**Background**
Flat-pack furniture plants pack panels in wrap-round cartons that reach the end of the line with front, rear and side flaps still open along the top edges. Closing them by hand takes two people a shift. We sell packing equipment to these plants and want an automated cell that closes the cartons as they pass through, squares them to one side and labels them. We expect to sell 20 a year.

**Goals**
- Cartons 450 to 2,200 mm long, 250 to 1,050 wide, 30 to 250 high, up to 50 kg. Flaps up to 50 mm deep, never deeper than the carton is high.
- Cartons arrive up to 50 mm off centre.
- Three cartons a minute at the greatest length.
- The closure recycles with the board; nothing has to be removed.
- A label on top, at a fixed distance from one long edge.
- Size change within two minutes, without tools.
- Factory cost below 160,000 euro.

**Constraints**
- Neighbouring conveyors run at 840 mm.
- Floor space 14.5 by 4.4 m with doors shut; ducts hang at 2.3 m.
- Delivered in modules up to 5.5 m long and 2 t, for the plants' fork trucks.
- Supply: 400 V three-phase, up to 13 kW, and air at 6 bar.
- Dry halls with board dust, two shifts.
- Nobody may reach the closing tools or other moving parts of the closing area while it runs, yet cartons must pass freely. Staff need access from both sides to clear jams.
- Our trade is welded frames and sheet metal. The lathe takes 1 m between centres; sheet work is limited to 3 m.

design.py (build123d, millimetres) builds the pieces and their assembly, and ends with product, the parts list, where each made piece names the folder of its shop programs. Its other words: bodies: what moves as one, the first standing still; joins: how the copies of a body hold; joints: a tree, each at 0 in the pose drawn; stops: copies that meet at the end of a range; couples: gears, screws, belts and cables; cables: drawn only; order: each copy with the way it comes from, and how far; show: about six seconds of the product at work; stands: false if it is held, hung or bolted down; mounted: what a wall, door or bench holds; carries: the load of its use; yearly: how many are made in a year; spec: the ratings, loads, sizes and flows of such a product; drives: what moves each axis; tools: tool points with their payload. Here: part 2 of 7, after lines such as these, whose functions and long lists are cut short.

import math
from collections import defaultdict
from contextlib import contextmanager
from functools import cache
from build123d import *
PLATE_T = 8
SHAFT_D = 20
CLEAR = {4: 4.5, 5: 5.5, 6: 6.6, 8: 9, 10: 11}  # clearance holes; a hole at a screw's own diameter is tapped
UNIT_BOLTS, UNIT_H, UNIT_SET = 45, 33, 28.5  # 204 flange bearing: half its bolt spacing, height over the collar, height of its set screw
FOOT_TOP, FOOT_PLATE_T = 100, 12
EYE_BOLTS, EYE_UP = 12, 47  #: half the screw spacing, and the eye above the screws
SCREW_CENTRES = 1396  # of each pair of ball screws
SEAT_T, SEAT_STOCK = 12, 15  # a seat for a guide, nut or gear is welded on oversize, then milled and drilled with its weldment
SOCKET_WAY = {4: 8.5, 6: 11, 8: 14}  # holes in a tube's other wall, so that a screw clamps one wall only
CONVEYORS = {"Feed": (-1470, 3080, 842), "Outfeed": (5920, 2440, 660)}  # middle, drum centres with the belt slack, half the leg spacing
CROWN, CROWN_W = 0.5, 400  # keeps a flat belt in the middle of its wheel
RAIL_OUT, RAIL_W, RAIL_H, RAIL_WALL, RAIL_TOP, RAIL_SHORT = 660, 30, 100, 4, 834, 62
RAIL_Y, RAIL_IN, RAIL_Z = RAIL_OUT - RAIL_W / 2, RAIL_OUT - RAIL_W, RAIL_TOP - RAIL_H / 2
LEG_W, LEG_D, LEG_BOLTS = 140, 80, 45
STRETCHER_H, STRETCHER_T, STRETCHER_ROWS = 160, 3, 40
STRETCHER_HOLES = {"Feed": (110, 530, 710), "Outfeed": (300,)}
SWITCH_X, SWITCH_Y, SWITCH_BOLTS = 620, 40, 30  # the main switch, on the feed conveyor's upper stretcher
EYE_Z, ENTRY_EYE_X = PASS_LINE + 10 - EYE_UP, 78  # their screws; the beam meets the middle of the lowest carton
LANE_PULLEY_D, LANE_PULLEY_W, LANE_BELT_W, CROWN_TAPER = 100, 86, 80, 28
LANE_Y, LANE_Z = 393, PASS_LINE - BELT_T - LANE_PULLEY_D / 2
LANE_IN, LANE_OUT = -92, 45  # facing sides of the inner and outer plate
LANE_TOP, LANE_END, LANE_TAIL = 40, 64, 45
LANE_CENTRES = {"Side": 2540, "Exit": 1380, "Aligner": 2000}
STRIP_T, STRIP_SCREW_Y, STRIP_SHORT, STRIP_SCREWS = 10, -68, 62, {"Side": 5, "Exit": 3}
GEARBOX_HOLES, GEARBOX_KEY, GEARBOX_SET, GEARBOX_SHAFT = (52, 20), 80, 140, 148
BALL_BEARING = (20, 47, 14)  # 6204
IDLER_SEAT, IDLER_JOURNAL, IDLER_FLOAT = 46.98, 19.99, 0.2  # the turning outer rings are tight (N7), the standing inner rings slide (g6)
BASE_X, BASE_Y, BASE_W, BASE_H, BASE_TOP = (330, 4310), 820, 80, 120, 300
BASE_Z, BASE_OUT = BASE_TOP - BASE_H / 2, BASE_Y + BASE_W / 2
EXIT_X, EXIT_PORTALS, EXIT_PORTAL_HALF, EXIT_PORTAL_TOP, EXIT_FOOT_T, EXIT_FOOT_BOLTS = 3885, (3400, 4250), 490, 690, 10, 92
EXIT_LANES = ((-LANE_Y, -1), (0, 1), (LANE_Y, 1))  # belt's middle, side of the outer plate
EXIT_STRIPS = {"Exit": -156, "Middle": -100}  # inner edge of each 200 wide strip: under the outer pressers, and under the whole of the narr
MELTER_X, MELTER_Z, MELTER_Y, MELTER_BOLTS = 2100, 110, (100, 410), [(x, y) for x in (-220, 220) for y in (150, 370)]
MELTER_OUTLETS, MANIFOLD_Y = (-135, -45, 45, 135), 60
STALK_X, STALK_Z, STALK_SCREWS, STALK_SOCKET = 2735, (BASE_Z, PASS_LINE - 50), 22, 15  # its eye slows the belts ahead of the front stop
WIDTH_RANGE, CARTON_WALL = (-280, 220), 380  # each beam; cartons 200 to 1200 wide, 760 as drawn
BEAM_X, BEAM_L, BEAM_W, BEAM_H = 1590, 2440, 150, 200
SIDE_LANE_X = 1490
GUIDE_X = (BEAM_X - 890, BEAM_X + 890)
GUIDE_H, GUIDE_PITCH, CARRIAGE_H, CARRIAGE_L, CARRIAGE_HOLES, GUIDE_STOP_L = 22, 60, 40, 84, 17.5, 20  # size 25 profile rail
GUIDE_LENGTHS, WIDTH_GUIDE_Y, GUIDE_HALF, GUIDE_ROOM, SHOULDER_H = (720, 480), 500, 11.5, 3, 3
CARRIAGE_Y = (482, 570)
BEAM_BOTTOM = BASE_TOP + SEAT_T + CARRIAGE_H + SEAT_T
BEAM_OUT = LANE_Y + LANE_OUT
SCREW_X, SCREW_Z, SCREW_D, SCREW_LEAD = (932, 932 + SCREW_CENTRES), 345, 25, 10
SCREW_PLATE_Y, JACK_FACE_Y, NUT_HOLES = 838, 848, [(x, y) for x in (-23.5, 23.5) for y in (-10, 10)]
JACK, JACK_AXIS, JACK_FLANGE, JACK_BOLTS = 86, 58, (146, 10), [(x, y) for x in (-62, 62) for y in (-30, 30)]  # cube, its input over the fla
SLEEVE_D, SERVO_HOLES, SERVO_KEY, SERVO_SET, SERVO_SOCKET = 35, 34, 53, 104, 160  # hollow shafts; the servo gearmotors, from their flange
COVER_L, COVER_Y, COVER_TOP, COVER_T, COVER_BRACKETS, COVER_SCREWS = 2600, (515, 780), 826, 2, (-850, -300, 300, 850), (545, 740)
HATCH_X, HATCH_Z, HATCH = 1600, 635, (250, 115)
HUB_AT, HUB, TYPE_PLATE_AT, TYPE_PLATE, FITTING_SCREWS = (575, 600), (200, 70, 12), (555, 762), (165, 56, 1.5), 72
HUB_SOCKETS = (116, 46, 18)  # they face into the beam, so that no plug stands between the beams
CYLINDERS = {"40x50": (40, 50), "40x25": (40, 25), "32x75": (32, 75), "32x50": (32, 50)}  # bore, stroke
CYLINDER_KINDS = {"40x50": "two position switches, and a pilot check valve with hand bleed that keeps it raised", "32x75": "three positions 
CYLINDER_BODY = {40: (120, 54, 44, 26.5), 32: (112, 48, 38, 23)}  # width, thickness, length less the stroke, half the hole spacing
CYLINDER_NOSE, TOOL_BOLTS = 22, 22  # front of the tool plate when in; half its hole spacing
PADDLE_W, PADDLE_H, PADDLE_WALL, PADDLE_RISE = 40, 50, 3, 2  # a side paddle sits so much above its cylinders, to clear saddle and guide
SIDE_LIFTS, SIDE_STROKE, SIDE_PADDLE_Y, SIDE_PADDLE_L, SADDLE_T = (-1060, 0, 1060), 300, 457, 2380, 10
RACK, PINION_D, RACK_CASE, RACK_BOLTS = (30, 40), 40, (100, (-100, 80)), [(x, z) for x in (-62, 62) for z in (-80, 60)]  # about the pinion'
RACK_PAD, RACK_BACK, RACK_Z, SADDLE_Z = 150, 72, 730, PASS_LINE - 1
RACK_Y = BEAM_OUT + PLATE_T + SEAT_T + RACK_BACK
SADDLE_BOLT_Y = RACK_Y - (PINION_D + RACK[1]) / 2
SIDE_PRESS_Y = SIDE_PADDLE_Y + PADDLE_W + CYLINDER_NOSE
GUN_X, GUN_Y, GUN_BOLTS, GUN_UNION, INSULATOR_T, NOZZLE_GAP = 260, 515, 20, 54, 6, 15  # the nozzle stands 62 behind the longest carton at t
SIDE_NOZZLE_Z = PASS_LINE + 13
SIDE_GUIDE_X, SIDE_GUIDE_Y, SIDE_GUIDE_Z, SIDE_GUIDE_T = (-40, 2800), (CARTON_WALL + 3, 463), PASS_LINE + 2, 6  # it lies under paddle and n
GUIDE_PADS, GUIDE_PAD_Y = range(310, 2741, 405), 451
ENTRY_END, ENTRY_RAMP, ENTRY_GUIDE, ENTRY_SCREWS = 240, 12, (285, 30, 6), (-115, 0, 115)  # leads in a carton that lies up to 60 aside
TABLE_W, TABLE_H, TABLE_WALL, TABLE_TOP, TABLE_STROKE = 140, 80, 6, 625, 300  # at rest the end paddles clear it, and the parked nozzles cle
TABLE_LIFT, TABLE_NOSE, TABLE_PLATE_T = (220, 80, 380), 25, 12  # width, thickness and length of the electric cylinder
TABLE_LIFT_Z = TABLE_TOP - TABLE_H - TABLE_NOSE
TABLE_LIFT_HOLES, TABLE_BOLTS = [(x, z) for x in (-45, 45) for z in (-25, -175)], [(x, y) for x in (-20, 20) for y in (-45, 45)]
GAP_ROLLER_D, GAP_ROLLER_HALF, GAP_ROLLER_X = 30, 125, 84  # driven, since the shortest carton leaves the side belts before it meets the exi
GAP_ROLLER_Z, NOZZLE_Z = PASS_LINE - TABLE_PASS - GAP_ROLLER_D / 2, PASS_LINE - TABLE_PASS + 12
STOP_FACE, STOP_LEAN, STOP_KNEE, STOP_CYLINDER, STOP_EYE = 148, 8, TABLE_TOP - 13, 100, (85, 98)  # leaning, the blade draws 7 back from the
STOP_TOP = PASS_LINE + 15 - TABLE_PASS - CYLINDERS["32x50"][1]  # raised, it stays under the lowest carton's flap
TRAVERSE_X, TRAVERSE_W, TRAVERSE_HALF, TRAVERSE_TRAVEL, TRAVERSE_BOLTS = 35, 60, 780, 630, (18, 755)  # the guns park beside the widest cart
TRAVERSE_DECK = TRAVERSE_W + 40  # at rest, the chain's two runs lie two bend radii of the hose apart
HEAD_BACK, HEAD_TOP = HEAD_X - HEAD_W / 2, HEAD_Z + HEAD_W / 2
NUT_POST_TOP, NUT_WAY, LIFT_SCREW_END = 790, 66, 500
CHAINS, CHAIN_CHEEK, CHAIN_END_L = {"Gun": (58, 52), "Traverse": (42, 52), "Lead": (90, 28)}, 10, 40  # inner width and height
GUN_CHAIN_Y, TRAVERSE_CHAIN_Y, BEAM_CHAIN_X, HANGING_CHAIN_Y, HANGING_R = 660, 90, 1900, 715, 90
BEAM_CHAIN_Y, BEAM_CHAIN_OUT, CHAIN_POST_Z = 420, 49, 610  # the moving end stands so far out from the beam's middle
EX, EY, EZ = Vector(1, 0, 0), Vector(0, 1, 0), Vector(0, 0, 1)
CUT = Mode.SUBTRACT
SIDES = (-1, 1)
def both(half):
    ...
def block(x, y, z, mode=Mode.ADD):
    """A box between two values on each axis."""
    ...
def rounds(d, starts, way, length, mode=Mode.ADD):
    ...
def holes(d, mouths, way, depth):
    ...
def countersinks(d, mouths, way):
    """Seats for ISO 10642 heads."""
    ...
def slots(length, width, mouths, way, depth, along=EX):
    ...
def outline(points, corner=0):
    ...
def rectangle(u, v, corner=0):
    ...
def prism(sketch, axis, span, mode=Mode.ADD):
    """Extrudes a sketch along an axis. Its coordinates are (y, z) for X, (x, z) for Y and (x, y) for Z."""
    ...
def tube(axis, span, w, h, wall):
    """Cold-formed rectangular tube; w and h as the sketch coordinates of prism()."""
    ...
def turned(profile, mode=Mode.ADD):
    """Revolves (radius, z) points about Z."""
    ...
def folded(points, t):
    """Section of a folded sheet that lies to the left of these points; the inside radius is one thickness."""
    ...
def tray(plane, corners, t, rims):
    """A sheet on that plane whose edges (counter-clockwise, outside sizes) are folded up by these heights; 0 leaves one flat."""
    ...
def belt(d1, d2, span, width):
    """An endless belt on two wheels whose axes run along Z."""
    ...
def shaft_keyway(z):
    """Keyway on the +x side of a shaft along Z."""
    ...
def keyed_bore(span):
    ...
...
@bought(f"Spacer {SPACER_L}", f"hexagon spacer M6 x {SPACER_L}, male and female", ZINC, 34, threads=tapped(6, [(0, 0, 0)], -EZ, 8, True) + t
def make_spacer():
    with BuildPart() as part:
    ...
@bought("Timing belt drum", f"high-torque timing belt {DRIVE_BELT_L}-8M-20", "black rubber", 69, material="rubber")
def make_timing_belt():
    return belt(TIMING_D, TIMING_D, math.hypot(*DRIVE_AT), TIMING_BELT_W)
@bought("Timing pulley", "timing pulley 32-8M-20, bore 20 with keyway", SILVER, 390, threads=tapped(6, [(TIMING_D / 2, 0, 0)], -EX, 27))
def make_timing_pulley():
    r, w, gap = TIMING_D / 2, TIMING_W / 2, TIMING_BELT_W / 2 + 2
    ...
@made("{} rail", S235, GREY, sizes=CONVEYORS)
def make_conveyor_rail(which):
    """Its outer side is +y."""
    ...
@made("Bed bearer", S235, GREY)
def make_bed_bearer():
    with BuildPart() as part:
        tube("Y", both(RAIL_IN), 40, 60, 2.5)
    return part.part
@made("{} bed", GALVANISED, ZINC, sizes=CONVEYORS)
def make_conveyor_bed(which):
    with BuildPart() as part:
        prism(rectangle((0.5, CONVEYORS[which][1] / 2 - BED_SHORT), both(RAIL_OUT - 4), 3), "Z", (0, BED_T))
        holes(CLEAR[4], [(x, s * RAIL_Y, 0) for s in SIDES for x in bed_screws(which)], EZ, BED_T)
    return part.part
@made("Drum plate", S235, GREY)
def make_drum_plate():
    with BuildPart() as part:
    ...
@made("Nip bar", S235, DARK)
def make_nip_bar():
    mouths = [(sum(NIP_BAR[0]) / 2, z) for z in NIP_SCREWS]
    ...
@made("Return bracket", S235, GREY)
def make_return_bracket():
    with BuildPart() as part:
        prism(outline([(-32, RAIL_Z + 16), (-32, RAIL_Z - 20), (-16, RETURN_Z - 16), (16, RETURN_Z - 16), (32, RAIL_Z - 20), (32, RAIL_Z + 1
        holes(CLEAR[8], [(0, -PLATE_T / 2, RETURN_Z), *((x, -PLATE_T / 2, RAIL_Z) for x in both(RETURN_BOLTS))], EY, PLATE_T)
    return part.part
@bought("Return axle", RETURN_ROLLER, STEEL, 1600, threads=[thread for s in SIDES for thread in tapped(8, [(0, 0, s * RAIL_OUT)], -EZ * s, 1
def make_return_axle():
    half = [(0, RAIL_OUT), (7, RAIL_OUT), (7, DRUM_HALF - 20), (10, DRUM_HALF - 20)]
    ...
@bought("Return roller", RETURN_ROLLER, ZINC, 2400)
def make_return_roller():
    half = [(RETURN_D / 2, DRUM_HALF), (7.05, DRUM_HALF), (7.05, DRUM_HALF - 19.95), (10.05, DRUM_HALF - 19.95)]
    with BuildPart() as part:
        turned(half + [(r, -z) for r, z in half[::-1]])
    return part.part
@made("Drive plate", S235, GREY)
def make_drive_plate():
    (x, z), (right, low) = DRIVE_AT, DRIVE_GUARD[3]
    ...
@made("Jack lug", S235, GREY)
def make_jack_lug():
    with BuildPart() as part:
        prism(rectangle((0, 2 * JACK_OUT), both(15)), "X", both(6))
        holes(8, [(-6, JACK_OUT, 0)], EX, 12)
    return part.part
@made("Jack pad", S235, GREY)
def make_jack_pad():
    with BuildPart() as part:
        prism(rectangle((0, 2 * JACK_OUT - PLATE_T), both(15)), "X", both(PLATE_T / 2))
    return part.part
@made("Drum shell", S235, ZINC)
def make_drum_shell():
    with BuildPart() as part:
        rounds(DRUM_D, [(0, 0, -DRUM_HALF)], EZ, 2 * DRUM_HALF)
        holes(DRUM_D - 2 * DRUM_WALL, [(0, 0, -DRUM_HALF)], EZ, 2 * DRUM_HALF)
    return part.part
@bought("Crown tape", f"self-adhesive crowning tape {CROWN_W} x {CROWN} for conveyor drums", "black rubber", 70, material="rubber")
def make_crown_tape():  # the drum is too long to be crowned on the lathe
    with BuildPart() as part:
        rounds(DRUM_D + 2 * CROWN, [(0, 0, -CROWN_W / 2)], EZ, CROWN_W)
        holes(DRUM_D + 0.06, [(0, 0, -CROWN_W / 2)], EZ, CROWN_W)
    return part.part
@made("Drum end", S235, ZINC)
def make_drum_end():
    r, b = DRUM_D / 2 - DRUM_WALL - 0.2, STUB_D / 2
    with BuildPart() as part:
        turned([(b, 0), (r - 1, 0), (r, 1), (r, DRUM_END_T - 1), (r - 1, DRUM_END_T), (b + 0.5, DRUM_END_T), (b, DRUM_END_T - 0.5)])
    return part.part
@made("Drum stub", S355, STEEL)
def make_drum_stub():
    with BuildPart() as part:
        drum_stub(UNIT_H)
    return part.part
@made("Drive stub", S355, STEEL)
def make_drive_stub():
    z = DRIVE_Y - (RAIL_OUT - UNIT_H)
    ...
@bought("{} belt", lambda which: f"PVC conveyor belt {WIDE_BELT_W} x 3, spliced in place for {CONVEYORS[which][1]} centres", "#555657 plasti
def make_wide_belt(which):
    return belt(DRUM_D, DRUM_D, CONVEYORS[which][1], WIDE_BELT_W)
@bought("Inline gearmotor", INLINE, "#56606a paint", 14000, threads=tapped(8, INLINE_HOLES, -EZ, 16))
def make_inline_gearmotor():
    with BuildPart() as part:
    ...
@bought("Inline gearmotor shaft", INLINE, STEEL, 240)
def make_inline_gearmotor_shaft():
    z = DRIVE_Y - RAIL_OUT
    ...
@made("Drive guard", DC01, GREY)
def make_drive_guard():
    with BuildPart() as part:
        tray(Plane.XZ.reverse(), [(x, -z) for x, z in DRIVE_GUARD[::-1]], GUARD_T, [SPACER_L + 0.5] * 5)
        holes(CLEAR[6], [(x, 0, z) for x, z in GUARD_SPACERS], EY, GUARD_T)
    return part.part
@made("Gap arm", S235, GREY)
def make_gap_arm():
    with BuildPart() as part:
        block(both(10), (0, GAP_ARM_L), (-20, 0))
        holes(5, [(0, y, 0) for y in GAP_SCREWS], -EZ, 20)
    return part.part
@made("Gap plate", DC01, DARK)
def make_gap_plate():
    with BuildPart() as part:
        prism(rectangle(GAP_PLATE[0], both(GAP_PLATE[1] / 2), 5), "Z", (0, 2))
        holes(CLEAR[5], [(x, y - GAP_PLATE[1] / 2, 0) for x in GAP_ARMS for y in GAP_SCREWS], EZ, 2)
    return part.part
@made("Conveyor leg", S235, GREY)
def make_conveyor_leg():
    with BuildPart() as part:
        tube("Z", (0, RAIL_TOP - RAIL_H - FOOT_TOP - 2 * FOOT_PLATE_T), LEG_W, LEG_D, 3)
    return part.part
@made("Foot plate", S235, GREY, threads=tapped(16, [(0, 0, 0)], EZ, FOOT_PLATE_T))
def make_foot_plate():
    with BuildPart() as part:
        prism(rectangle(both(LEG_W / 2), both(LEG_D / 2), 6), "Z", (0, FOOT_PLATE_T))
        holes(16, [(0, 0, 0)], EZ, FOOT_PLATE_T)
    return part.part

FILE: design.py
@made("Leg strap", S235, GREY)
def make_leg_strap():
    with BuildPart() as part:
        prism(rectangle(both(LEG_BOLTS + 17), (-120, 30), 8), "Y", both(PLATE_T / 2))
        holes(CLEAR[8], [(x, -PLATE_T / 2, 0) for x in both(LEG_BOLTS)], EY, PLATE_T)
        holes(5, [(x, -PLATE_T / 2, EYE_Z - RAIL_Z) for x in both(EYE_BOLTS)], EY, PLATE_T)
    return part.part


@made("Leg tie", S235, GREY)
def make_leg_tie():
    with BuildPart() as part:
        tube("Y", both(RAIL_OUT - LEG_D), 60, 60, 2.5)
    return part.part


@made("{} stretcher", S235, GREY, sizes=CONVEYORS)
def make_stretcher(which):
    h = STRETCHER_H / 2
    with BuildPart() as part:
        prism(folded([(-LEG_D + 6, -h), (0, -h), (0, h), (-LEG_D + 6, h)], STRETCHER_T), "X", both(CONVEYORS[which][2] - LEG_W / 2))
        holes(CLEAR[8], [(s * x, 0, z) for s in SIDES for x in STRETCHER_HOLES[which] for z in both(STRETCHER_ROWS)], -EY, STRETCHER_T)
        if which == "Feed":
            for d, s in ((CLEAR[5], 1), (SOCKET_WAY[6], -1)):  # the main switch's screws go in from below
                holes(d, [(SWITCH_X + x, -SWITCH_Y, s * h) for x in both(SWITCH_BOLTS)], -EZ * s, STRETCHER_T)
    return part.part


# ---------------------------------------------------------------- guides, screws, motors and cylinders
GUIDE = "profile rail guide size 25 with wipers"
GUIDE_FLANK = [(GUIDE_HALF, 0), (GUIDE_HALF, 9), (8.5, 12), (8.5, 15), (GUIDE_HALF, 18), (GUIDE_HALF, GUIDE_H)]
GUIDE_SECTION = GUIDE_FLANK + [(-y, z) for y, z in GUIDE_FLANK[::-1]]
CARRIAGE_MOUTHS = [(x, y, CARRIAGE_H) for x in both(CARRIAGE_HOLES) for y in both(CARRIAGE_HOLES)]


def guide_screws(length):
    return [x + (GUIDE_PITCH - length) / 2 for x in range(0, length, GUIDE_PITCH)]


@bought("Guide rail {}", GUIDE, STEEL, lambda length: round(3.2 * length), sizes=GUIDE_LENGTHS)
def make_guide_rail(length):
    mouths = [(x, 0, GUIDE_H) for x in guide_screws(length)]
    with BuildPart() as part:
        prism(outline(GUIDE_SECTION), "X", both(length / 2))
        holes(7, mouths, -EZ, GUIDE_H)
        holes(11, mouths, -EZ, 9)
    return part.part


@bought("Guide carriage", GUIDE, STEEL, 510, threads=tapped(6, CARRIAGE_MOUTHS, -EZ, 9))
def make_guide_carriage():
    with BuildPart() as part:
        prism(rectangle(both(24), (5.5, CARRIAGE_H), 2), "X", both(CARRIAGE_L / 2))
        prism(outline([(y + math.copysign(0.05, y), z + 0.05 * (z == GUIDE_H)) for y, z in GUIDE_SECTION]), "X", both(CARRIAGE_L / 2), CUT)
        holes(6, CARRIAGE_MOUTHS, -EZ, 9)
    return part.part


@bought("Rail stop", "rubber-faced end stop clip for size 25 rail", "black plastic", 60)
def make_rail_stop():
    with BuildPart() as part:
        prism(rectangle(both(22), (4, 36), 3), "X", both(GUIDE_STOP_L / 2))
        prism(outline(GUIDE_SECTION), "X", both(GUIDE_STOP_L / 2), CUT)
    return part.part


JACKS = {which: f"ball screw jack, one of a timed pair: bevel gearbox 1:1 with hollow input 20 and preloaded thrust bearings, ball screw {SCREW_D}x{SCREW_LEAD}{hands}"
         for which, hands in (("Width", ", right and left hand"), ("Lift", ""))}
SLEEVE_COLLAR = (20, 30)


def servo_mouths(x, y, z):
    """The four holes for a servo gearmotor on a face across X, about its axis."""
    return [(x, y + u, z + v) for u in both(SERVO_HOLES) for v in both(SERVO_HOLES)]


@bought("{} jack", JACKS.get, "#cfd5d6 paint", 3600, sizes=JACKS, threads=tapped(6, servo_mouths(JACK / 2, 0, JACK_AXIS), -EX, 12))
def make_jack(which):
    """The screw leaves along -z, and the input runs along X."""
    half, (length, t) = JACK / 2, JACK_FLANGE
    with BuildPart() as part:
        prism(rectangle(both(length / 2), both(half), 6), "Z", (0, t))
        rounds(70, [(0, 0, 0)], EZ, JACK_AXIS)
        prism(rectangle(both(half), (JACK_AXIS - half, JACK_AXIS + half), 3), "X", both(half))
        turned([(0, 0), (10.05, 0), (10.05, 9.95), (20.05, 9.95), (20.05, 24.05), (15.05, 24.05), (15.05, JACK_AXIS), (0, JACK_AXIS)], CUT)
        holes(SLEEVE_D + 0.1, [(-half, 0, JACK_AXIS)], EX, JACK)
        holes(44.1, [(SLEEVE_COLLAR[0] - 0.05, 0, JACK_AXIS)], EX, SLEEVE_COLLAR[1] - SLEEVE_COLLAR[0] + 0.1)
        holes(CLEAR[8], [(x, y, 0) for x, y in JACK_BOLTS], EZ, t)
        holes(6, servo_mouths(half, 0, JACK_AXIS), -EX, 12)
    return part.part


@bought("{} jack input", JACKS.get, STEEL, 480, sizes=JACKS)
def make_jack_input(which):
    with BuildPart() as part:
        rounds(SLEEVE_D, [(0, 0, -JACK / 2)], EZ, JACK)
        rounds(44, [(0, 0, SLEEVE_COLLAR[0])], EZ, SLEEVE_COLLAR[1] - SLEEVE_COLLAR[0])
        keyed_bore(both(JACK / 2))
    return part.part


def jack_end(face):
    """(radius, z) of a screw's end in the jack whose flange lies at that z."""
    tip = JACK_AXIS - SLEEVE_D / 2 - 1
    return [(r, face + z) for r, z in ((SCREW_D / 2, -2), (10, -2), (10, 10), (20, 10), (20, 24), (15, 24), (15, tip), (0, tip))]


@bought("Width screw", JACKS["Width"], STEEL, 6700)
def make_width_screw():
    r, shoulder = SHAFT_D / 2, UNIT_H - SCREW_PLATE_Y
    with BuildPart() as part:
        turned([(0, -SCREW_PLATE_Y), (r - 1, -SCREW_PLATE_Y), (r, 1 - SCREW_PLATE_Y), (r, shoulder), (SCREW_D / 2, shoulder), *jack_end(JACK_FACE_Y)])
    return part.part


@bought("Lift screw", JACKS["Lift"], STEEL, 2400)
def make_lift_screw():
    with BuildPart() as part:
        turned([(0, LIFT_SCREW_END), (SCREW_D / 2, LIFT_SCREW_END), *jack_end(HEAD_TOP + SEAT_T)])
    return part.part


@bought("{} nut", JACKS.get, STEEL, 480, sizes=JACKS)
def make_ball_nut(which):
    with BuildPart() as part:
        turned([(SCREW_D / 2 + 0.05, 0), (31, 0), (31, 10), (20, 10), (20, 60), (SCREW_D / 2 + 0.05, 60)])
        holes(CLEAR[6], [(x, y, 0) for x, y in NUT_HOLES], EZ, 10)
    return part.part


SERVOS = {which: f"right-angle servo gearmotor 0.75 kW 2.4 Nm 3000 rpm 4.2 A, {ratio}:1, hollow shaft 20, absolute encoder and 24 V brake" for which, ratio in (("Screw", 3), ("Paddle", 12))}
SERVO_MOUTHS = [(x, y, 0) for x in both(SERVO_HOLES) for y in both(SERVO_HOLES)]


@bought("{} servo", SERVOS.get, "#b6c0c2 paint", 5200, sizes=SERVOS)
def make_servo(which):
    """The output runs along Z from the flange; the motor lies along +x."""
    r, octagon = SLEEVE_D / 2 + 0.05, [(40, -24), (40, 24), (24, 40), (-24, 40), (-40, 24), (-40, -24), (-24, -40), (24, -40)]
    with BuildPart() as part:
        prism(rectangle(both(JACK / 2), both(JACK / 2), 5), "Z", (0, 10))
        rounds(72, [(0, 0, 10)], EZ, JACK)
        rounds(54, [(0, 0, SERVO_KEY)], EX, 50)
        prism(outline([(y, SERVO_KEY + z) for y, z in octagon], 6), "X", (50, 205))
        rounds(72, [(205, 0, SERVO_KEY)], EX, 25)  # encoder
        rounds(22, [(SERVO_SOCKET, 38, SERVO_KEY)], EY, 22)  # keyed socket
        turned([(0, 0), (r, 0), (r, 39.95), (25.05, 39.95), (25.05, 66.05), (r, 66.05), (r, JACK + 10), (0, JACK + 10)], CUT)
        holes(CLEAR[6], SERVO_MOUTHS, EZ, 10)
    return part.part


@bought("{} servo output", SERVOS.get, STEEL, 760, sizes=SERVOS, threads=tapped(6, [(-SLEEVE_D / 2, 0, SERVO_SET)], EX, 7.5))
def make_servo_output(which):
    r, end = SLEEVE_D / 2, SERVO_SET + 8
    with BuildPart() as part:
        turned([(0, 4), (r, 4), (r, 40), (25, 40), (25, 66), (r, 66), (r, end), (0, end)])
        keyed_bore((4, end))
        holes(6, [(0, 0, SERVO_SET)], -EX, r)
    return part.part


RACK_LIFT = f"roller-guided rack lifting gear, one of a timed set: stroke {SIDE_STROKE}, pinion {PINION_D} with hollow shaft 20, 3800 N, guide 380 Nm, with end stops"
RACK_SIDE, RACK_TOP = RACK_CASE[0] / 2, SADDLE_Z - RACK_Z
RACK_SPAN = (-PINION_D / 2 - RACK[1], -PINION_D / 2)
RACK_MOUTHS = [(x, SADDLE_BOLT_Y - RACK_Y, RACK_TOP) for x in both(TOOL_BOLTS)]


@bought("Rack case", RACK_LIFT, SILVER, 4300, threads=tapped(6, servo_mouths(-RACK_SIDE, 0, 0), EX, 12))
def make_rack_case():
    with BuildPart() as part:
        prism(rectangle(both(RACK_SIDE), (-RACK_BACK, JACK / 2), 3), "Z", RACK_CASE[1])
        prism(rectangle(both(RACK_PAD / 2), RACK_CASE[1], 6), "Y", (-RACK_BACK, 10 - RACK_BACK))
        block(both(RACK[0] / 2 + 0.05), (RACK_SPAN[0] - 0.05, RACK_SPAN[1] + 0.05), RACK_CASE[1], CUT)
        holes(SLEEVE_D + 0.1, [(-RACK_SIDE, 0, 0)], EX, RACK_CASE[0])
        holes(PINION_D + 1, [(-RACK[0] / 2 - 0.05, 0, 0)], EX, RACK[0] + 0.1)
        holes(CLEAR[8], [(x, -RACK_BACK, z) for x, z in RACK_BOLTS], EY, 10)
        holes(6, servo_mouths(-RACK_SIDE, 0, 0), EX, 12)
    return part.part


@bought("Rack", RACK_LIFT, STEEL, 5100, threads=tapped(8, RACK_MOUTHS, -EZ, 12))
def make_rack():
    (low, high), (back, front) = RACK_CASE[1], RACK_SPAN
    with BuildPart() as part:
        block(both(RACK[0] / 2), RACK_SPAN, (low - SIDE_STROKE, high))
        for span in ((low - SIDE_STROKE - 10, low - SIDE_STROKE), (high, RACK_TOP)):  # end stops
            block(both(20), (back - 2, front + 2), span)
        prism(rectangle(both(40), (back - 4, 15), 4), "Z", (RACK_TOP - 12, RACK_TOP))
        holes(8, RACK_MOUTHS, -EZ, 12)
    return part.part


@bought("Rack pinion", RACK_LIFT, STEEL, 560)
def make_rack_pinion():
    with BuildPart() as part:
        rounds(SLEEVE_D, [(0, 0, -RACK_SIDE)], EZ, RACK_CASE[0])
        rounds(PINION_D - 0.2, [(0, 0, -RACK[0] / 2)], EZ, RACK[0])
        keyed_bore(both(RACK_SIDE))
    return part.part


ANGLED = "right-angle geared motor 0.75 kW 400 V 1.9 A with encoder, 15:1, 93 rpm, 65 Nm, hollow shaft 20"
GEARBOX_MOUTHS = [(x, y, 0) for x in both(GEARBOX_HOLES[1]) for y in both(GEARBOX_HOLES[0])]


@bought("Lane gearmotor", ANGLED, "#aebcc4 paint", 12500)
def make_lane_gearmotor():
    """The output runs along Z from the flange; the motor lies along +x."""
    with BuildPart() as part:
        prism(rectangle(both(38), both(62), 8), "Z", (0, 10))
        rounds(64, [(0, 0, 10)], EZ, 30)
        prism(rectangle((-46, 105), both(42), 14), "Z", (40, 132))
        rounds(110, [(105, 0, 86)], EX, 15)
        rounds(132, [(120, 0, 86)], EX, 165)
        rounds(140, [(285, 0, 86)], EX, 60)  # fan cowl
        block((150, 240), both(42), (140, 190))  # terminal box
        turned([(0, 0), (17.55, 0), (17.55, 69.95), (30.05, 69.95), (30.05, 100.05), (17.55, 100.05), (17.55, 132), (0, 132)], CUT)
        holes(CLEAR[6], GEARBOX_MOUTHS, EZ, 10)
    return part.part


@bought("Lane gearmotor output", ANGLED, STEEL, 980, threads=tapped(6, [(-17.5, 0, GEARBOX_SET)], EX, 7.5))
def make_lane_gearmotor_output():
    with BuildPart() as part:
        turned([(0, 40), (17.5, 40), (17.5, 70), (30, 70), (30, 100), (17.5, 100), (17.5, GEARBOX_SHAFT), (0, GEARBOX_SHAFT)])
        keyed_bore((40, GEARBOX_SHAFT))
        holes(6, [(0, 0, GEARBOX_SET)], -EX, 17.5)
    return part.part


def cylinder_name(size):
    return f"guided pneumatic cylinder {size}, 6 bar, cushioned, with {CYLINDER_KINDS.get(size, 'two position switches')}"


def cylinder_holes(size):
    """(x, z) of the four fixing holes; the body's front is z = 0."""
    bore, stroke = CYLINDERS[size]
    _, _, dead, across = CYLINDER_BODY[bore]
    return [(x, z) for x in both(across) for z in (-20, 24 - dead - stroke)]


@bought("Cylinder {}", cylinder_name, "#e4e6e8 paint", lambda size: round(CYLINDERS[size][0] * 0.27 * (CYLINDERS[size][1] + 44)), sizes=CYLINDERS)
def make_cylinder(size):
    bore, stroke = CYLINDERS[size]
    w, t, dead, _ = CYLINDER_BODY[bore]
    with BuildPart() as part:
        prism(rectangle(both(w / 2), (0, t), 3), "Z", (-dead - stroke, 0))
        holes(20.1, [(x, t / 2, 0) for x in both(w / 2 - 17)], -EZ, dead + stroke)
        holes(16.1, [(0, t / 2, 0)], -EZ, 10)
        holes(bore, [(0, t / 2, -10)], -EZ, stroke + 20)
        holes(CLEAR[6], [(x, t, z) for x, z in cylinder_holes(size)], -EY, t)
        holes(11, [(x, t, z) for x, z in cylinder_holes(size)], -EY, 6)
    return part.part


def tool_mouths(size):
    return [(x, CYLINDER_BODY[CYLINDERS[size][0]][1] / 2, CYLINDER_NOSE) for x in both(TOOL_BOLTS)]


@bought("Cylinder rod {}", cylinder_name, STEEL, lambda size: round(650 + 6.4 * CYLINDERS[size][1]), sizes=CYLINDERS, threads=lambda size: tapped(8, tool_mouths(size), -EZ, 12))
def make_cylinder_rod(size):
    bore, stroke = CYLINDERS[size]
    w, t, dead, _ = CYLINDER_BODY[bore]
    with BuildPart() as part:
        prism(rectangle(both(w / 2 - 1), (5, t - 5), 3), "Z", (10, CYLINDER_NOSE))
        rounds(20, [(x, t / 2, 10) for x in both(w / 2 - 17)], -EZ, dead + stroke + 8)
        rounds(16, [(0, t / 2, 10)], -EZ, stroke + 20)
        rounds(bore - 0.1, [(0, t / 2, -10 - stroke)], -EZ, 20)
        holes(8, tool_mouths(size), -EZ, 12)
    return part.part


# ---------------------------------------------------------------- lanes
def strip_screws(which):
    half, count = LANE_CENTRES[which] / 2 - STRIP_SHORT - 58, STRIP_SCREWS[which]
    return [-half + 2 * half * k / (count - 1) for k in range(count)]


@made("{} lane bed", S235, GREY, sizes=STRIP_SCREWS)
def make_lane_bed(which):
    with BuildPart() as part:
        prism(folded([(LANE_OUT, -10), (LANE_OUT, LANE_TOP), (LANE_IN, LANE_TOP), (LANE_IN, -10)], 3), "X", both(LANE_CENTRES[which] / 2 - STRIP_SHORT))
        holes(CLEAR[6], [(0, STRIP_SCREW_Y, LANE_TOP)], -EZ, 3)
        slots(16, CLEAR[6], [(x, STRIP_SCREW_Y, LANE_TOP) for x in strip_screws(which) if x], -EZ, 3)  # the strip grows with warmth
    return part.part


STRIPS = {"Side": ("Side", LANE_IN - PLATE_T, LANE_OUT - 1), **{which: ("Exit", edge, edge + 200) for which, edge in EXIT_STRIPS.items()}}  # lane, and both edges


@made("{} wear strip", POLYETHYLENE, lambda which: "#7cbf8a plastic" if which == "Side" else "#dfe9de plastic", sizes=STRIPS)
def make_wear_strip(which):
    lane, *edges = STRIPS[which]
    mouths = [(x, STRIP_SCREW_Y, LANE_TOP + STRIP_T) for x in strip_screws(lane)]
    with BuildPart() as part:
        block(both(LANE_CENTRES[lane] / 2 - STRIP_SHORT), edges, (LANE_TOP, LANE_TOP + STRIP_T))
        holes(CLEAR[6], mouths, -EZ, STRIP_T)
        countersinks(6, mouths, -EZ)
    return part.part


PIECES["Near wear strip"] = {**PIECES["Side wear strip"], "finish": "white plastic"}


@bought("{} lane belt", lambda which: f"polyurethane flat belt {LANE_BELT_W} x 3, spliced in place for {LANE_CENTRES[which]} centres", "#3b3d3d plastic", lambda which: round(0.6 * LANE_CENTRES[which]), sizes=LANE_CENTRES, material="rubber")
def make_lane_belt(which):
    return belt(LANE_PULLEY_D, LANE_PULLEY_D, LANE_CENTRES[which], LANE_BELT_W)


def lane_plate_cuts(drive_x, idler_x, bearing=True, gearbox=True):
    y = -PLATE_T / 2
    slots(27, CLEAR[10], [(idler_x, y, 0)], EY, PLATE_T)  # take-up
    if bearing:
        holes(CLEAR[10], [(drive_x + x, y, 0) for x in both(UNIT_BOLTS)], EY, PLATE_T)
    if gearbox:
        slots(124, 24, [(drive_x, y, 50)], EY, PLATE_T, along=EZ)  # the shaft drops in from above
        holes(6, [(drive_x + u, y, v) for v, u, _ in GEARBOX_MOUTHS], EY, PLATE_T)


def crowned_rim():
    """From the middle of a lane pulley's rim to its +z face."""
    r, w = LANE_PULLEY_D / 2, LANE_PULLEY_W / 2
    return [(r, w - CROWN_TAPER), (r - CROWN, w - 1), (r - CROWN - 1, w)]


@made("Idler pulley", ALUMINIUM, SILVER)
def make_idler_pulley():
    w, seat_d, seat_w = LANE_PULLEY_W / 2, IDLER_SEAT, BALL_BEARING[2]
    half = [*crowned_rim(), (seat_d / 2 + 0.5, w), (seat_d / 2, w - 0.5), (seat_d / 2, w - seat_w), (20, w - seat_w)]
    with BuildPart() as part:
        turned(half + [(x, -z) for x, z in half[::-1]])
    return part.part


@made("Idler axle", C45, STEEL)
def make_idler_axle():
    r, w = IDLER_JOURNAL / 2, (LANE_PULLEY_W - IDLER_FLOAT) / 2 - BALL_BEARING[2]
    with BuildPart() as part:
        turned([(0, LANE_IN), (r - 0.5, LANE_IN), (r, LANE_IN + 0.5), (r, -w), (12.5, -w), (12.5, w), (r, w), (r, LANE_OUT - 0.5), (r - 0.5, LANE_OUT), (0, LANE_OUT)])
        for z, way in ((LANE_IN, EZ), (LANE_OUT, -EZ)):
            holes(10, [(0, 0, z)], way, 16)
            holes(8.5, [(0, 0, z)], way, 22)
    return part.part


@bought("Idler bearing outer", "BEARING 6204", None, None)
def make_idler_bearing_outer():
    with BuildPart() as part:
        turned([(14.4, 0), (BALL_BEARING[1] / 2 - 0.6, 0), (BALL_BEARING[1] / 2, 0.6), (BALL_BEARING[1] / 2, BALL_BEARING[2]), (14.4, BALL_BEARING[2])])
    return part.part


@bought("Idler bearing inner", "BEARING 6204", None, None)
def make_idler_bearing_inner():
    with BuildPart() as part:
        turned([(BALL_BEARING[0] / 2, 0.6), (BALL_BEARING[0] / 2 + 0.6, 0), (14.3, 0), (14.3, BALL_BEARING[2]), (BALL_BEARING[0] / 2, BALL_BEARING[2])])
    return part.part


@made("Drive pulley", ALUMINIUM, SILVER)
def make_drive_pulley():
    r, w = LANE_PULLEY_D / 2, LANE_PULLEY_W / 2
    half = [*crowned_rim(), (0, w)]
    with BuildPart() as part:
        turned(half + [(x, -z) for x, z in half[::-1]])
        keyed_bore(both(w))
        holes(6, [(0, 0, 0)], EX, r - 20)
        revolve(outline([(r, 0), (r, 4.5), (r - 22, 4.5), (r - 24.7, 0)]), Axis.X, mode=CUT)  # way in for the set screw
    return part.part


GEARBOX_FACE = LANE_OUT + PLATE_T
LANE_KEY = GEARBOX_FACE + GEARBOX_KEY
SHAFTS = {  # both ends, and the keys
    "Lane": ((LANE_IN + 2, GEARBOX_FACE + GEARBOX_SHAFT), (0, LANE_KEY)),
    "Exit": ((-2 * LANE_Y - LANE_OUT, GEARBOX_FACE + GEARBOX_SHAFT), (-2 * LANE_Y, -LANE_Y, 0, LANE_KEY)),
    "Jack": ((-JACK / 2, SCREW_CENTRES + JACK / 2), (0, JACK / 2 + SERVO_KEY, SCREW_CENTRES)),
    "Paddle": (both(SIDE_LIFTS[-1] + RACK_SIDE), (*SIDE_LIFTS, RACK_SIDE + SERVO_KEY)),
}


@made("{} shaft", "hardened shaft steel", STEEL, sizes=SHAFTS)
def make_drive_shaft(which):
    (start, end), keys = SHAFTS[which]
    with BuildPart() as part:
        rounds(SHAFT_D, [(0, 0, start)], EZ, end - start)
        for z in keys:
            shaft_keyway(z)
    return part.part


# ---------------------------------------------------------------- station base
@made("Base runner", S235, GREY)
def make_base_runner():
    with BuildPart() as part:
        tube("X", both((BASE_X[1] - BASE_X[0]) / 2), BASE_W, BASE_H, 6)
    return part.part


@made("{} cross beam", S235, GREY, sizes=("Base", "Stalk"))
def make_cross_beam(which):
    with BuildPart() as part:
        tube("Y", both(BASE_Y - BASE_W / 2), BASE_H, BASE_H, 3)
        if which == "Stalk":
            holes(5, [(BASE_H / 2, y, 0) for y in both(STALK_SCREWS)], -EX, 4)
    return part.part


STALK_REACH = STALK_X - GUIDE_X[1] - BASE_H / 2
STALK = "photocell 24 V PNP on a tube stand 12, with its lead inside"


@bought("Stalk", STALK, WHITE, 320)
def make_stalk():
    with BuildPart() as part:
        prism(rectangle(both(STALK_SCREWS + 10), both(20), 5), "X", (0, 4))
        rounds(11, [(0, 0, 0)], EX, STALK_REACH)
        rounds(12, [(STALK_REACH, 0, -10)], EZ, STALK_Z[1] - STALK_Z[0] + 10 + STALK_SOCKET)
        holes(CLEAR[5], [(0, y, 0) for y in both(STALK_SCREWS)], EX, 4)
    return part.part


@bought("Stalk eye", STALK, "#e4e060 plastic", 40)
def make_stalk_eye():
    with BuildPart() as part:
        prism(rectangle(both(16), both(9), 4), "Z", (0, 44))
        holes(12, [(0, 0, 0)], EZ, STALK_SOCKET)
        holes(12, [(0, 0, 44)], -EZ, 1)  # lens
    return part.part


@made("Base leg", S235, GREY)
def make_base_leg():
    with BuildPart() as part:
        tube("Z", (0, BASE_TOP - BASE_H - FOOT_TOP - FOOT_PLATE_T), LEG_W, LEG_D, 3)
    return part.part


@made("Portal post", S235, GREY)
def make_portal_post():
    with BuildPart() as part:
        tube("Z", (0, EXIT_PORTAL_TOP - 80 - BASE_TOP), 80, 80, 4)
    return part.part


LANE_MIDDLE = (LANE_IN + LANE_OUT) / 2
EXIT_BOLTS = [y + s * LANE_MIDDLE + v for y, s in EXIT_LANES for v in both(EXIT_FOOT_BOLTS)]


@made("Exit portal", S235, GREY)
def make_exit_portal():
    with BuildPart() as part:
        tube("Y", both(EXIT_PORTAL_HALF), 80, 80, 6)
        holes(6, [(0, y, 40) for y in EXIT_BOLTS], -EZ, 7)
    return part.part


@made("Rail seat", S235, GREY)
def make_rail_seat():
    with BuildPart() as part:
        block(both(20), both(GUIDE_LENGTHS[0] / 2), (0, SEAT_T + SHOULDER_H))
        block((-GUIDE_HALF, 20), both(GUIDE_LENGTHS[0] / 2), (SEAT_T, SEAT_T + SHOULDER_H), CUT)  # the rail lies against the shoulder
        holes(6, [(0, y, SEAT_T) for y in guide_screws(GUIDE_LENGTHS[0])], -EZ, SEAT_T)
    return part.part


@made("Screw plate", S235, GREY)
def make_screw_plate():
    with BuildPart() as part:
        prism(outline([(-65, BASE_TOP - SCREW_Z), (65, BASE_TOP - SCREW_Z), (65, 15), (40, 38), (-40, 38), (-65, 15)]), "Y", both(PLATE_T / 2))
        slots(126, 26, [(0, -PLATE_T / 2, 50)], EY, PLATE_T, along=EZ)  # the screw drops in from above
        holes(CLEAR[10], [(x, -PLATE_T / 2, 0) for x in both(UNIT_BOLTS)], EY, PLATE_T)
    return part.part


@made("Jack plate", S235, GREY)
def make_jack_plate():
    with BuildPart() as part:
        prism(rectangle(both(JACK_FLANGE[0] / 2 + 5), both(SCREW_Z - BASE_TOP)), "Z", (0, SEAT_T))
        slots(128, 28, [(0, 50, 0)], EZ, SEAT_T, along=EY)  # the screw drops in from above
        holes(8, [(x, y, 0) for x, y in JACK_BOLTS], EZ, SEAT_T)
    return part.part

@made("Melter shelf", S235, GREY)
def make_melter_shelf():
    top = BASE_TOP - MELTER_Z - 20
    with BuildPart() as part:
        prism(folded([(-280, top), (-280, -4), (280, -4), (280, top)], 4), "Y", (0, MELTER_Y[1] + 5))
        holes(CLEAR[8], [(x, y, 0) for x, y in MELTER_BOLTS], -EZ, 4)
    return part.part


MELTER = "hot-melt unit 11 kg, 400 V 4.2 kW, gear pump, four hose outlets, with thermostat, thermal cut-out, and a two-channel safety input that stops the pump, shuts the guns and relieves the pressure"


@bought("Melter", MELTER, "#aeb3b8 paint", 38000, threads=tapped(8, [(x, y, 0) for x, y in MELTER_BOLTS], EZ, 16))
def make_melter():
    back, front = MELTER_Y
    with BuildPart() as part:
        prism(outline([(back, 0), (front, 0), (front, 230), (front - 50, 300), (back, 300)], 8), "X", both(265))
        prism(rectangle((-60, 220), (back + 40, front - 70), 20), "Z", (300, 318))  # tank lid
        block(both(170), (MANIFOLD_Y, back), (10, 70))  # manifold
        holes(8, [(x, y, 0) for x, y in MELTER_BOLTS], EZ, 16)
    return part.part


# ---------------------------------------------------------------- side beams
SIDE_HALF = LANE_CENTRES["Side"] / 2
BEAM_START, BEAM_DECK = BEAM_X - BEAM_L / 2 - SIDE_LANE_X, BEAM_BOTTOM + BEAM_H - LANE_Z


@made("Side beam", S235, GREY)
def make_side_beam():
    with BuildPart() as part:
        tube("X", both(BEAM_L / 2), BEAM_W, BEAM_H, 4)
        holes(5, [(BEAM_CHAIN_X - BEAM_X + x, s * BEAM_CHAIN_OUT, BEAM_H / 2) for s in SIDES for x in chain_screws("Lead")], -EZ, 5)
    return part.part


@made("Beam pad", S235, GREY)
def make_beam_pad():
    with BuildPart() as part:
        prism(rectangle(both(40), (BEAM_OUT - BEAM_W, CARRIAGE_Y[1] + 45), 6), "Z", (0, SEAT_T))
        holes(CLEAR[6], [(u, y + v, 0) for y in CARRIAGE_Y for u, v, _ in CARRIAGE_MOUTHS], EZ, SEAT_T)
    return part.part


@made("Beam gusset", S235, GREY)
def make_beam_gusset():
    """Takes the paddle's moment from the whole height of the beam into the pad."""
    toe, top = CARRIAGE_Y[1] + 30, BEAM_H - 10
    with BuildPart() as part:
        prism(outline([(BEAM_OUT, 0), (toe, 0), (toe, 15), (BEAM_OUT + 15, top), (BEAM_OUT, top)]), "X", both(PLATE_T / 2))
    return part.part


@made("Nut bracket", S235, GREY)
def make_nut_bracket():
    with BuildPart() as part:
        prism(rectangle(both(42), (-30, 105), 6), "Z", (0, SEAT_T))
        slots(108, 28, [(0, -40, 0)], EZ, SEAT_T, along=EY)
        holes(6, [(x, y, 0) for x, y in NUT_HOLES], EZ, SEAT_T)
    return part.part


@made("Beam rib", S235, GREY)
def make_beam_rib():
    """Ties both plates behind a rack case, under the belt's return strand."""
    with BuildPart() as part:
        prism(rectangle((LANE_IN, LANE_OUT), (BEAM_DECK, -LANE_PULLEY_D / 2 - 12)), "X", both(PLATE_T / 2))
        prism(rectangle((LANE_IN + 15, LANE_OUT - 35), (BEAM_DECK - 20, BEAM_DECK + 50), 10), "X", both(PLATE_T / 2), CUT)  # way for the leads
    return part.part


@made("Rack pad", S235, GREY)
def make_rack_pad():
    with BuildPart() as part:
        prism(rectangle(both(RACK_PAD / 2), RACK_CASE[1], 6), "Z", (0, SEAT_T))
        holes(8, [(x, y, 0) for x, y in RACK_BOLTS], EZ, SEAT_T)
    return part.part


def hatch_screws():
    return [(x, 0) for x in both(HATCH[0] / 2 - 12)]


@made("Inner plate", S235, "#a3a3a1 paint")
def make_inner_plate():
    left, right = -SIDE_HALF - LANE_END, SIDE_HALF + LANE_TAIL
    with BuildPart() as part:
        prism(outline([(left, LANE_TOP), (left, -80), (BEAM_START, BEAM_DECK), (right, BEAM_DECK), (right, LANE_TOP)]), "Y", both(PLATE_T / 2))
        lane_plate_cuts(-SIDE_HALF, SIDE_HALF, gearbox=False)
        x, z = HATCH_X - SIDE_LANE_X, HATCH_Z - LANE_Z
        prism(rectangle((x - 95, x + 95), (z - 40, z + 40), 15), "Y", both(PLATE_T / 2), CUT)  # hand hole
        holes(5, [(x + u, -PLATE_T / 2, z + v) for u, v in hatch_screws()], EY, PLATE_T)
        holes(5, [(x + u - SIDE_LANE_X, -PLATE_T / 2, z - LANE_Z) for x, z in (HUB_AT, TYPE_PLATE_AT) for u in both(FITTING_SCREWS)], EY, PLATE_T)
        x, z, (w, h, _) = HUB_AT[0] - SIDE_LANE_X, HUB_AT[1] - LANE_Z, HUB_SOCKETS
        prism(rectangle((x - w / 2 - 2, x + w / 2 + 2), (z - h / 2 - 2, z + h / 2 + 2), 4), "Y", both(PLATE_T / 2), CUT)
    return part.part


@made("Type plate", "aluminium 5052-H32", SILVER)
def make_type_plate():
    with BuildPart() as part:
        prism(rectangle(both(TYPE_PLATE[0] / 2), both(TYPE_PLATE[1] / 2), 3), "Z", (0, TYPE_PLATE[2]))
        holes(CLEAR[5], [(x, 0, 0) for x in both(FITTING_SCREWS)], EZ, TYPE_PLATE[2])
    return part.part


@bought("Sensor hub", "panel-mounted fieldbus input block 24 V, eight sockets at the back, for a beam's switches", "#e4e4e2 plastic", 330)
def make_sensor_hub():
    mouths, (w, h, deep) = [(x, 0, HUB[2]) for x in both(FITTING_SCREWS)], HUB_SOCKETS
    ways = [(x, y) for x in range(-45, 46, 30) for y in both(12)]
    with BuildPart() as part:
        prism(rectangle(both(HUB[0] / 2), both(HUB[1] / 2), 6), "Z", (0, HUB[2]))
        prism(rectangle(both(w / 2), both(h / 2), 4), "Z", (-deep, 0))
        holes(12, [(x, y, -deep) for x, y in ways], EZ, 10)
        holes(8, [(x, y, HUB[2]) for x, y in ways], -EZ, 1)  # a lamp for each socket
        holes(CLEAR[5], mouths, -EZ, HUB[2])
        holes(11, mouths, -EZ, 4)
    return part.part


@made("Hatch", DC01, "#b4561c paint")
def make_hatch():
    with BuildPart() as part:
        prism(rectangle(both(HATCH[0] / 2), both(HATCH[1] / 2), 5), "Y", both(1))
        holes(CLEAR[5], [(x, -1, z) for x, z in hatch_screws()], EY, 2)
    return part.part


@made("Outer plate", S235, GREY)
def make_outer_plate():
    left, right, low = -SIDE_HALF - LANE_END, SIDE_HALF + LANE_TAIL, BEAM_DECK - 100
    lifts, web = [BEAM_X - SIDE_LANE_X + x for x in SIDE_LIFTS], RACK_PAD / 2 + 10
    with BuildPart() as part:
        prism(outline([(left, LANE_TOP), (left, -80), (BEAM_START, -80), (BEAM_START, low), (right, low), (right, LANE_TOP)]), "Y", both(PLATE_T / 2))
        for a, b in zip(lifts, lifts[1:]):
            prism(rectangle((a + web, b - web), (low - 40, -70), 25), "Y", both(PLATE_T / 2), CUT)
        lane_plate_cuts(-SIDE_HALF, SIDE_HALF, bearing=False)
    return part.part


@made("Cover bracket", S235, GREY)
def make_cover_bracket():
    start = BEAM_OUT + PLATE_T
    with BuildPart() as part:
        tube("Y", (start, COVER_Y[1] - 15), 30, 40, 4)
        holes(4, [(0, y, 20) for y in COVER_SCREWS], -EZ, 5)
    return part.part


@made("Beam cover", DC01, "#cdd2d2 paint")
def make_beam_cover():
    with BuildPart() as part:
        tray(Plane.XY.reverse(), [(-COVER_L / 2, -COVER_Y[1]), (COVER_L / 2, -COVER_Y[1]), (COVER_L / 2, -COVER_Y[0]), (-COVER_L / 2, -COVER_Y[0])], COVER_T, (130, 110, 0, 110))
        holes(CLEAR[4], [(x, y, 0) for x in COVER_BRACKETS for y in COVER_SCREWS], -EZ, COVER_T)
    return part.part


SADDLES = {"Press": 0, "Near gun": 1, "Far gun": -1}  # the side on which it has an arm for the gun


@made("{} saddle", ALUMINIUM, SILVER, sizes=SADDLES)
def make_saddle(which):
    lift, e = [(x, SADDLE_BOLT_Y, SADDLE_T) for x in both(TOOL_BOLTS)], SADDLES[which]
    gun, front, back, tail = BEAM_X + SIDE_LIFTS[0] - GUN_X, SIDE_GUIDE_Y[1] + 3, SIDE_PRESS_Y + 115, GUN_CHAIN_Y + CHAIN_END_L / 2
    arm = [(60, GUN_Y - 38), (gun + 40, GUN_Y - 38), (gun + 40, tail), (gun - 40, tail), (gun - 40, GUN_Y + 60), (60, GUN_Y + 60)] if e else []
    with BuildPart() as part:
        prism(outline([((e or 1) * x, y) for x, y in ((-60, front), (60, front), *arm, (60, back), (-60, back))][::e or 1], 5), "Z", (0, SADDLE_T))
        holes(CLEAR[8], lift, -EZ, SADDLE_T)
        countersinks(8, lift, -EZ)
        holes(6, [(x, SIDE_PRESS_Y - z, 0) for x, z in cylinder_holes("32x75")], EZ, SADDLE_T)
        if e:
            holes(5, [(e * gun, GUN_Y + y, 0) for y in both(GUN_BOLTS)] + [(e * gun + x, GUN_CHAIN_Y, 0) for x in chain_screws("Gun")], EZ, SADDLE_T)
    return part.part


def paddle(length, cylinders, rise=0):
    """The face that presses looks along +z; the screws go in through it."""
    mouths = [(x + u, -rise, PADDLE_W / 2) for x in cylinders for u in both(TOOL_BOLTS)]
    with BuildPart() as part:
        tube("X", both(length / 2), PADDLE_H, PADDLE_W, PADDLE_WALL)
        holes(CLEAR[8], mouths, -EZ, PADDLE_W)
        holes(15, mouths, -EZ, PADDLE_WALL + 1)
    return part.part


@made("Side paddle", STAINLESS, "stainless steel")
def make_side_paddle():
    return paddle(SIDE_PADDLE_L, SIDE_LIFTS, PADDLE_RISE)


GUIDE_PAD_T = SIDE_GUIDE_Z - LANE_Z - LANE_TOP


@made("Guide pad", S235, GREY)
def make_guide_pad():
    with BuildPart() as part:
        block(both(20), (BEAM_OUT, SIDE_GUIDE_Y[1]), (-GUIDE_PAD_T, 0))
        holes(6, [(0, GUIDE_PAD_Y, 0)], -EZ, GUIDE_PAD_T)
    return part.part


def entry_ramp(s):
    """The middle of the underside of a side's entry guide; its X runs down the ramp."""
    length, w, _ = ENTRY_GUIDE
    return Pos(ENTRY_END, s * SIDE_GUIDE_Y[0], SIDE_GUIDE_Z + SIDE_GUIDE_T) * Rot(0, 0, -s * ENTRY_RAMP) * Pos(-length / 2, s * w / 2, 0)


HANDS = {"Near": -1, "Far": 1}


@made("{} side guide", ALUMINIUM, "#4a4c4c paint", sizes=HANDS)
def make_side_guide(which):
    s, (start, end), (face, back), top = HANDS[which], SIDE_GUIDE_X, SIDE_GUIDE_Y, SIDE_GUIDE_Z + SIDE_GUIDE_T
    foot, mouths = ENTRY_END + 15, [(x, s * GUIDE_PAD_Y, top) for x in GUIDE_PADS]  # its own ramp stays behind the plastic one
    shape = [(start, face + (foot - start) * math.tan(math.radians(ENTRY_RAMP))), (foot, face), (end, face), (end, back), (start + 150, back), (start, back + 15)]
    with BuildPart() as part:
        prism(outline([(x, s * y) for x, y in shape][::s], 3), "Z", (SIDE_GUIDE_Z, top))
        holes(CLEAR[6], mouths, -EZ, SIDE_GUIDE_T)
        countersinks(6, mouths, -EZ)
        holes(5, [(entry_ramp(s) * Pos(x, 0, 0)).position for x in ENTRY_SCREWS], -EZ, SIDE_GUIDE_T)
    return part.part


@made("Entry guide", POLYETHYLENE, "#e8e8e6 plastic")
def make_entry_guide():
    length, w, t = ENTRY_GUIDE
    mouths = [(x, 0, t) for x in ENTRY_SCREWS]
    with BuildPart() as part:
        block(both(length / 2), both(w / 2), (0, t))
        holes(CLEAR[5], mouths, -EZ, t)
        countersinks(5, mouths, -EZ)
    return part.part


@bought("Gun insulator", "glass-silicone insulating pad for the hot-melt gun, good for 250 C", "#e9e6da plastic", 32)
def make_gun_insulator():
    with BuildPart() as part:
        block(both(20), both(35), (0, INSULATOR_T))
        holes(CLEAR[5], [(0, y, INSULATOR_T) for y in both(GUN_BOLTS)], -EZ, INSULATOR_T)
    return part.part


def gun_body():
    prism(rectangle(both(20), both(40), 4), "Z", (0, 40))


@bought("Side gun", "hot-melt gun 230 V 200 W with 24 V valve, thermistor, thermal fuse and heated extension nozzle", "#eeeeee paint", 520)
def make_side_gun():
    z = SIDE_NOZZLE_Z - SADDLE_Z - SADDLE_T - INSULATOR_T
    with BuildPart() as part:
        gun_body()
        rounds(22, [(0, 0, 20)], EY, GUN_UNION)  # hose union
        block(both(15), (-60, -40), (z - 3, 40))  # valve
        rounds(5, [(0, -60, z)], -EY, GUN_Y - 60 - CARTON_WALL - NOZZLE_GAP)
        holes(CLEAR[5], [(0, y, 0) for y in both(GUN_BOLTS)], EZ, 40)
    return part.part


@bought("Traverse gun", "hot-melt gun 230 V 200 W with 24 V valve, thermistor, thermal fuse and heated extension nozzle", "#303030 paint", 600)
def make_traverse_gun():
    z = NOZZLE_Z - TABLE_TOP - TRAVERSE_DECK - INSULATOR_T
    with BuildPart() as part:
        gun_body()
        rounds(22, [(0, -GUN_UNION, 20)], EY, 2 * GUN_UNION)  # hose union, and its plugged twin
        rounds(20, [(0, 0, 0)], EZ, z + 6)
        rounds(6, [(0, 0, z)], EX, STOP_FACE - TRAVERSE_X - NOZZLE_GAP)
        holes(CLEAR[5], [(0, y, 0) for y in both(GUN_BOLTS)], EZ, 40)
    return part.part


# ---------------------------------------------------------------- gap table with stops, rollers and glue traverses; exit lanes
@made("Table plate", S235, GREY)
def make_table_plate():
    with BuildPart() as part:
        prism(rectangle(both(TABLE_LIFT[0] / 2), (BASE_Z - 50, TABLE_LIFT_Z - 5), 8), "X", both(TABLE_PLATE_T / 2))
        holes(8, [(-TABLE_PLATE_T / 2, y, TABLE_LIFT_Z + z) for y, z in TABLE_LIFT_HOLES], EX, TABLE_PLATE_T)
    return part.part


ELECTRIC_CYLINDER = f"guided electric cylinder, stroke {TABLE_STROKE}, ball screw of lead 10, with 0.75 kW 2.4 Nm 4.2 A servo motor, absolute encoder and 24 V brake"
TABLE_MOUTHS = [(y, TABLE_LIFT[1] / 2 + x, TABLE_NOSE) for x, y in TABLE_BOLTS]


@bought("Table lift", ELECTRIC_CYLINDER, SILVER, 15500)
def make_table_lift():
    w, t, length = TABLE_LIFT
    mouths = [(x, t, z) for x, z in TABLE_LIFT_HOLES]
    with BuildPart() as part:
        prism(rectangle(both(w / 2), (0, t), 4), "Z", (-length, 0))
        block((w / 2 - 4, w / 2 + 90), (0, t), (-length, 45 - length))  # belt case
        prism(rectangle((w / 2 + 10, w / 2 + 90), (0, t), 12), "Z", (45 - length, 225 - length))  # servo
        holes(25.1, [(x, t / 2, 0) for x in both(80)], -EZ, length)
        holes(30.1, [(0, t / 2, 0)], -EZ, 10)
        holes(40, [(0, t / 2, -10)], -EZ, TABLE_STROKE + 30)
        holes(CLEAR[8], mouths, -EY, t)
        holes(15, mouths, -EY, 10)
    return part.part


@bought("Table lift rod", ELECTRIC_CYLINDER, STEEL, 5600, threads=tapped(8, TABLE_MOUTHS, -EZ, 15))
def make_table_lift_rod():
    w, t, length = TABLE_LIFT
    with BuildPart() as part:
        prism(rectangle(both(w / 2 - 10), (5, t - 5), 4), "Z", (10, TABLE_NOSE))
        rounds(25, [(x, t / 2, 10) for x in both(80)], -EZ, length + 8)
        rounds(30, [(0, t / 2, 10)], -EZ, TABLE_STROKE + 20)
        rounds(39.9, [(0, t / 2, -10 - TABLE_STROKE)], -EZ, 30)
        holes(8, TABLE_MOUTHS, -EZ, 15)
    return part.part


@made("Gap table", S235, GREY)
def make_gap_table():
    h, wall = TABLE_H / 2, TABLE_WALL + 1
    with BuildPart() as part:
        tube("Y", both(TRAVERSE_HALF), TABLE_W, TABLE_H, TABLE_WALL)
        holes(6, [(x + u, y, h) for x in both(TRAVERSE_X) for u in both(TRAVERSE_BOLTS[0]) for y in both(TRAVERSE_BOLTS[1])], -EZ, wall)
        holes(SOCKET_WAY[8], [(x, y, h) for x, y in TABLE_BOLTS], -EZ, wall)
        holes(CLEAR[8], [(x, y, -h) for x, y in TABLE_BOLTS], EZ, wall)
        holes(5, [(TABLE_W / 2, y - HANGING_CHAIN_Y, 0) for y in chain_screws("Lead")], -EX, wall)
    return part.part


STOP_SLANT = Pos(TABLE_W / 2 + PLATE_T, 0, STOP_KNEE) * Rot(0, STOP_LEAN, 0)  # on the bracket's leaning outer face


def on_slant(x, y, z):
    return (STOP_SLANT * Pos(x, y, z)).position


@made("Stop bracket", S235, GREY)
def make_stop_bracket():
    knee, top = on_slant(0, 0, 0), on_slant(0, 0, GAP_ROLLER_Z - GAP_ROLLER_D / 2 - 5 - STOP_KNEE)
    inward = on_slant(-1, 0, 0) - knee
    with BuildPart() as part:
        prism(folded([(knee.X, TABLE_TOP - 65), (knee.X, knee.Z), (top.X, top.Z)], PLATE_T), "Y", both(GAP_ROLLER_HALF))
        holes(6, [on_slant(0, y, STOP_CYLINDER + z) for y, z in cylinder_holes("32x50")], inward, PLATE_T)
        holes(5, [on_slant(0, STOP_EYE[0] + y, STOP_EYE[1]) for y in both(EYE_BOLTS)], inward, PLATE_T)
    return part.part


@made("Roller ear", S235, GREY)
def make_roller_ear():
    with BuildPart() as part:
        prism(rectangle((-12, 20), (-55, 12), 6), "Y", both(PLATE_T / 2))
        holes(CLEAR[6], [(0, -PLATE_T / 2, 0)], EY, PLATE_T)
    return part.part


GAP_ROLLER = f"motor roller {GAP_ROLLER_D} x {2 * GAP_ROLLER_HALF - 10}, 24 V 25 W, 0.6 Nm, 320 rpm, with built-in driver and axle tapped M6"


@bought("Gap roller axle", GAP_ROLLER, STEEL, 260, threads=[thread for s in SIDES for thread in tapped(6, [(0, 0, s * GAP_ROLLER_HALF)], -EZ * s, 12)])
def make_gap_roller_axle():
    half = [(0, GAP_ROLLER_HALF), (5, GAP_ROLLER_HALF), (5, 100), (7, 100)]
    with BuildPart() as part:
        turned(half + [(r, -z) for r, z in half[::-1]])
        for s in SIDES:
            holes(6, [(0, 0, s * GAP_ROLLER_HALF)], -EZ * s, 12)
    return part.part


@bought("Gap roller", GAP_ROLLER, ZINC, 470)
def make_gap_roller():
    half = [(GAP_ROLLER_D / 2, GAP_ROLLER_HALF - 5), (5.05, GAP_ROLLER_HALF - 5), (5.05, 100.05), (7.05, 100.05)]
    with BuildPart() as part:
        turned(half + [(r, -z) for r, z in half[::-1]])
    return part.part


@made("Stop blade", STAINLESS, "stainless steel")
def make_stop_blade():
    """Its foot lies on the leaning tool plate, and its face stands upright."""
    lean, rod = math.radians(STOP_LEAN), on_slant(CYLINDER_BODY[32][1] / 2, 0, STOP_CYLINDER + CYLINDER_NOSE)
    foot = (STOP_FACE - CYLINDERS["32x50"][1] * math.sin(lean) - rod.X) / math.cos(lean)
    high = STOP_TOP - rod.Z + foot * math.sin(lean)
    with BuildPart() as part:
        prism(folded([(-18, 0), (foot, 0), (foot - high * math.sin(lean), high * math.cos(lean))], 4), "Y", both(55))
        holes(CLEAR[8], [(0, y, 0) for y in both(TOOL_BOLTS)], EZ, 4)
    return part.part


TRAVERSE = f"toothed-belt linear actuator 60, stroke {2 * TRAVERSE_TRAVEL}, with 0.4 kW 2.8 A servo motor, absolute encoder and 5:1 planetary gear"
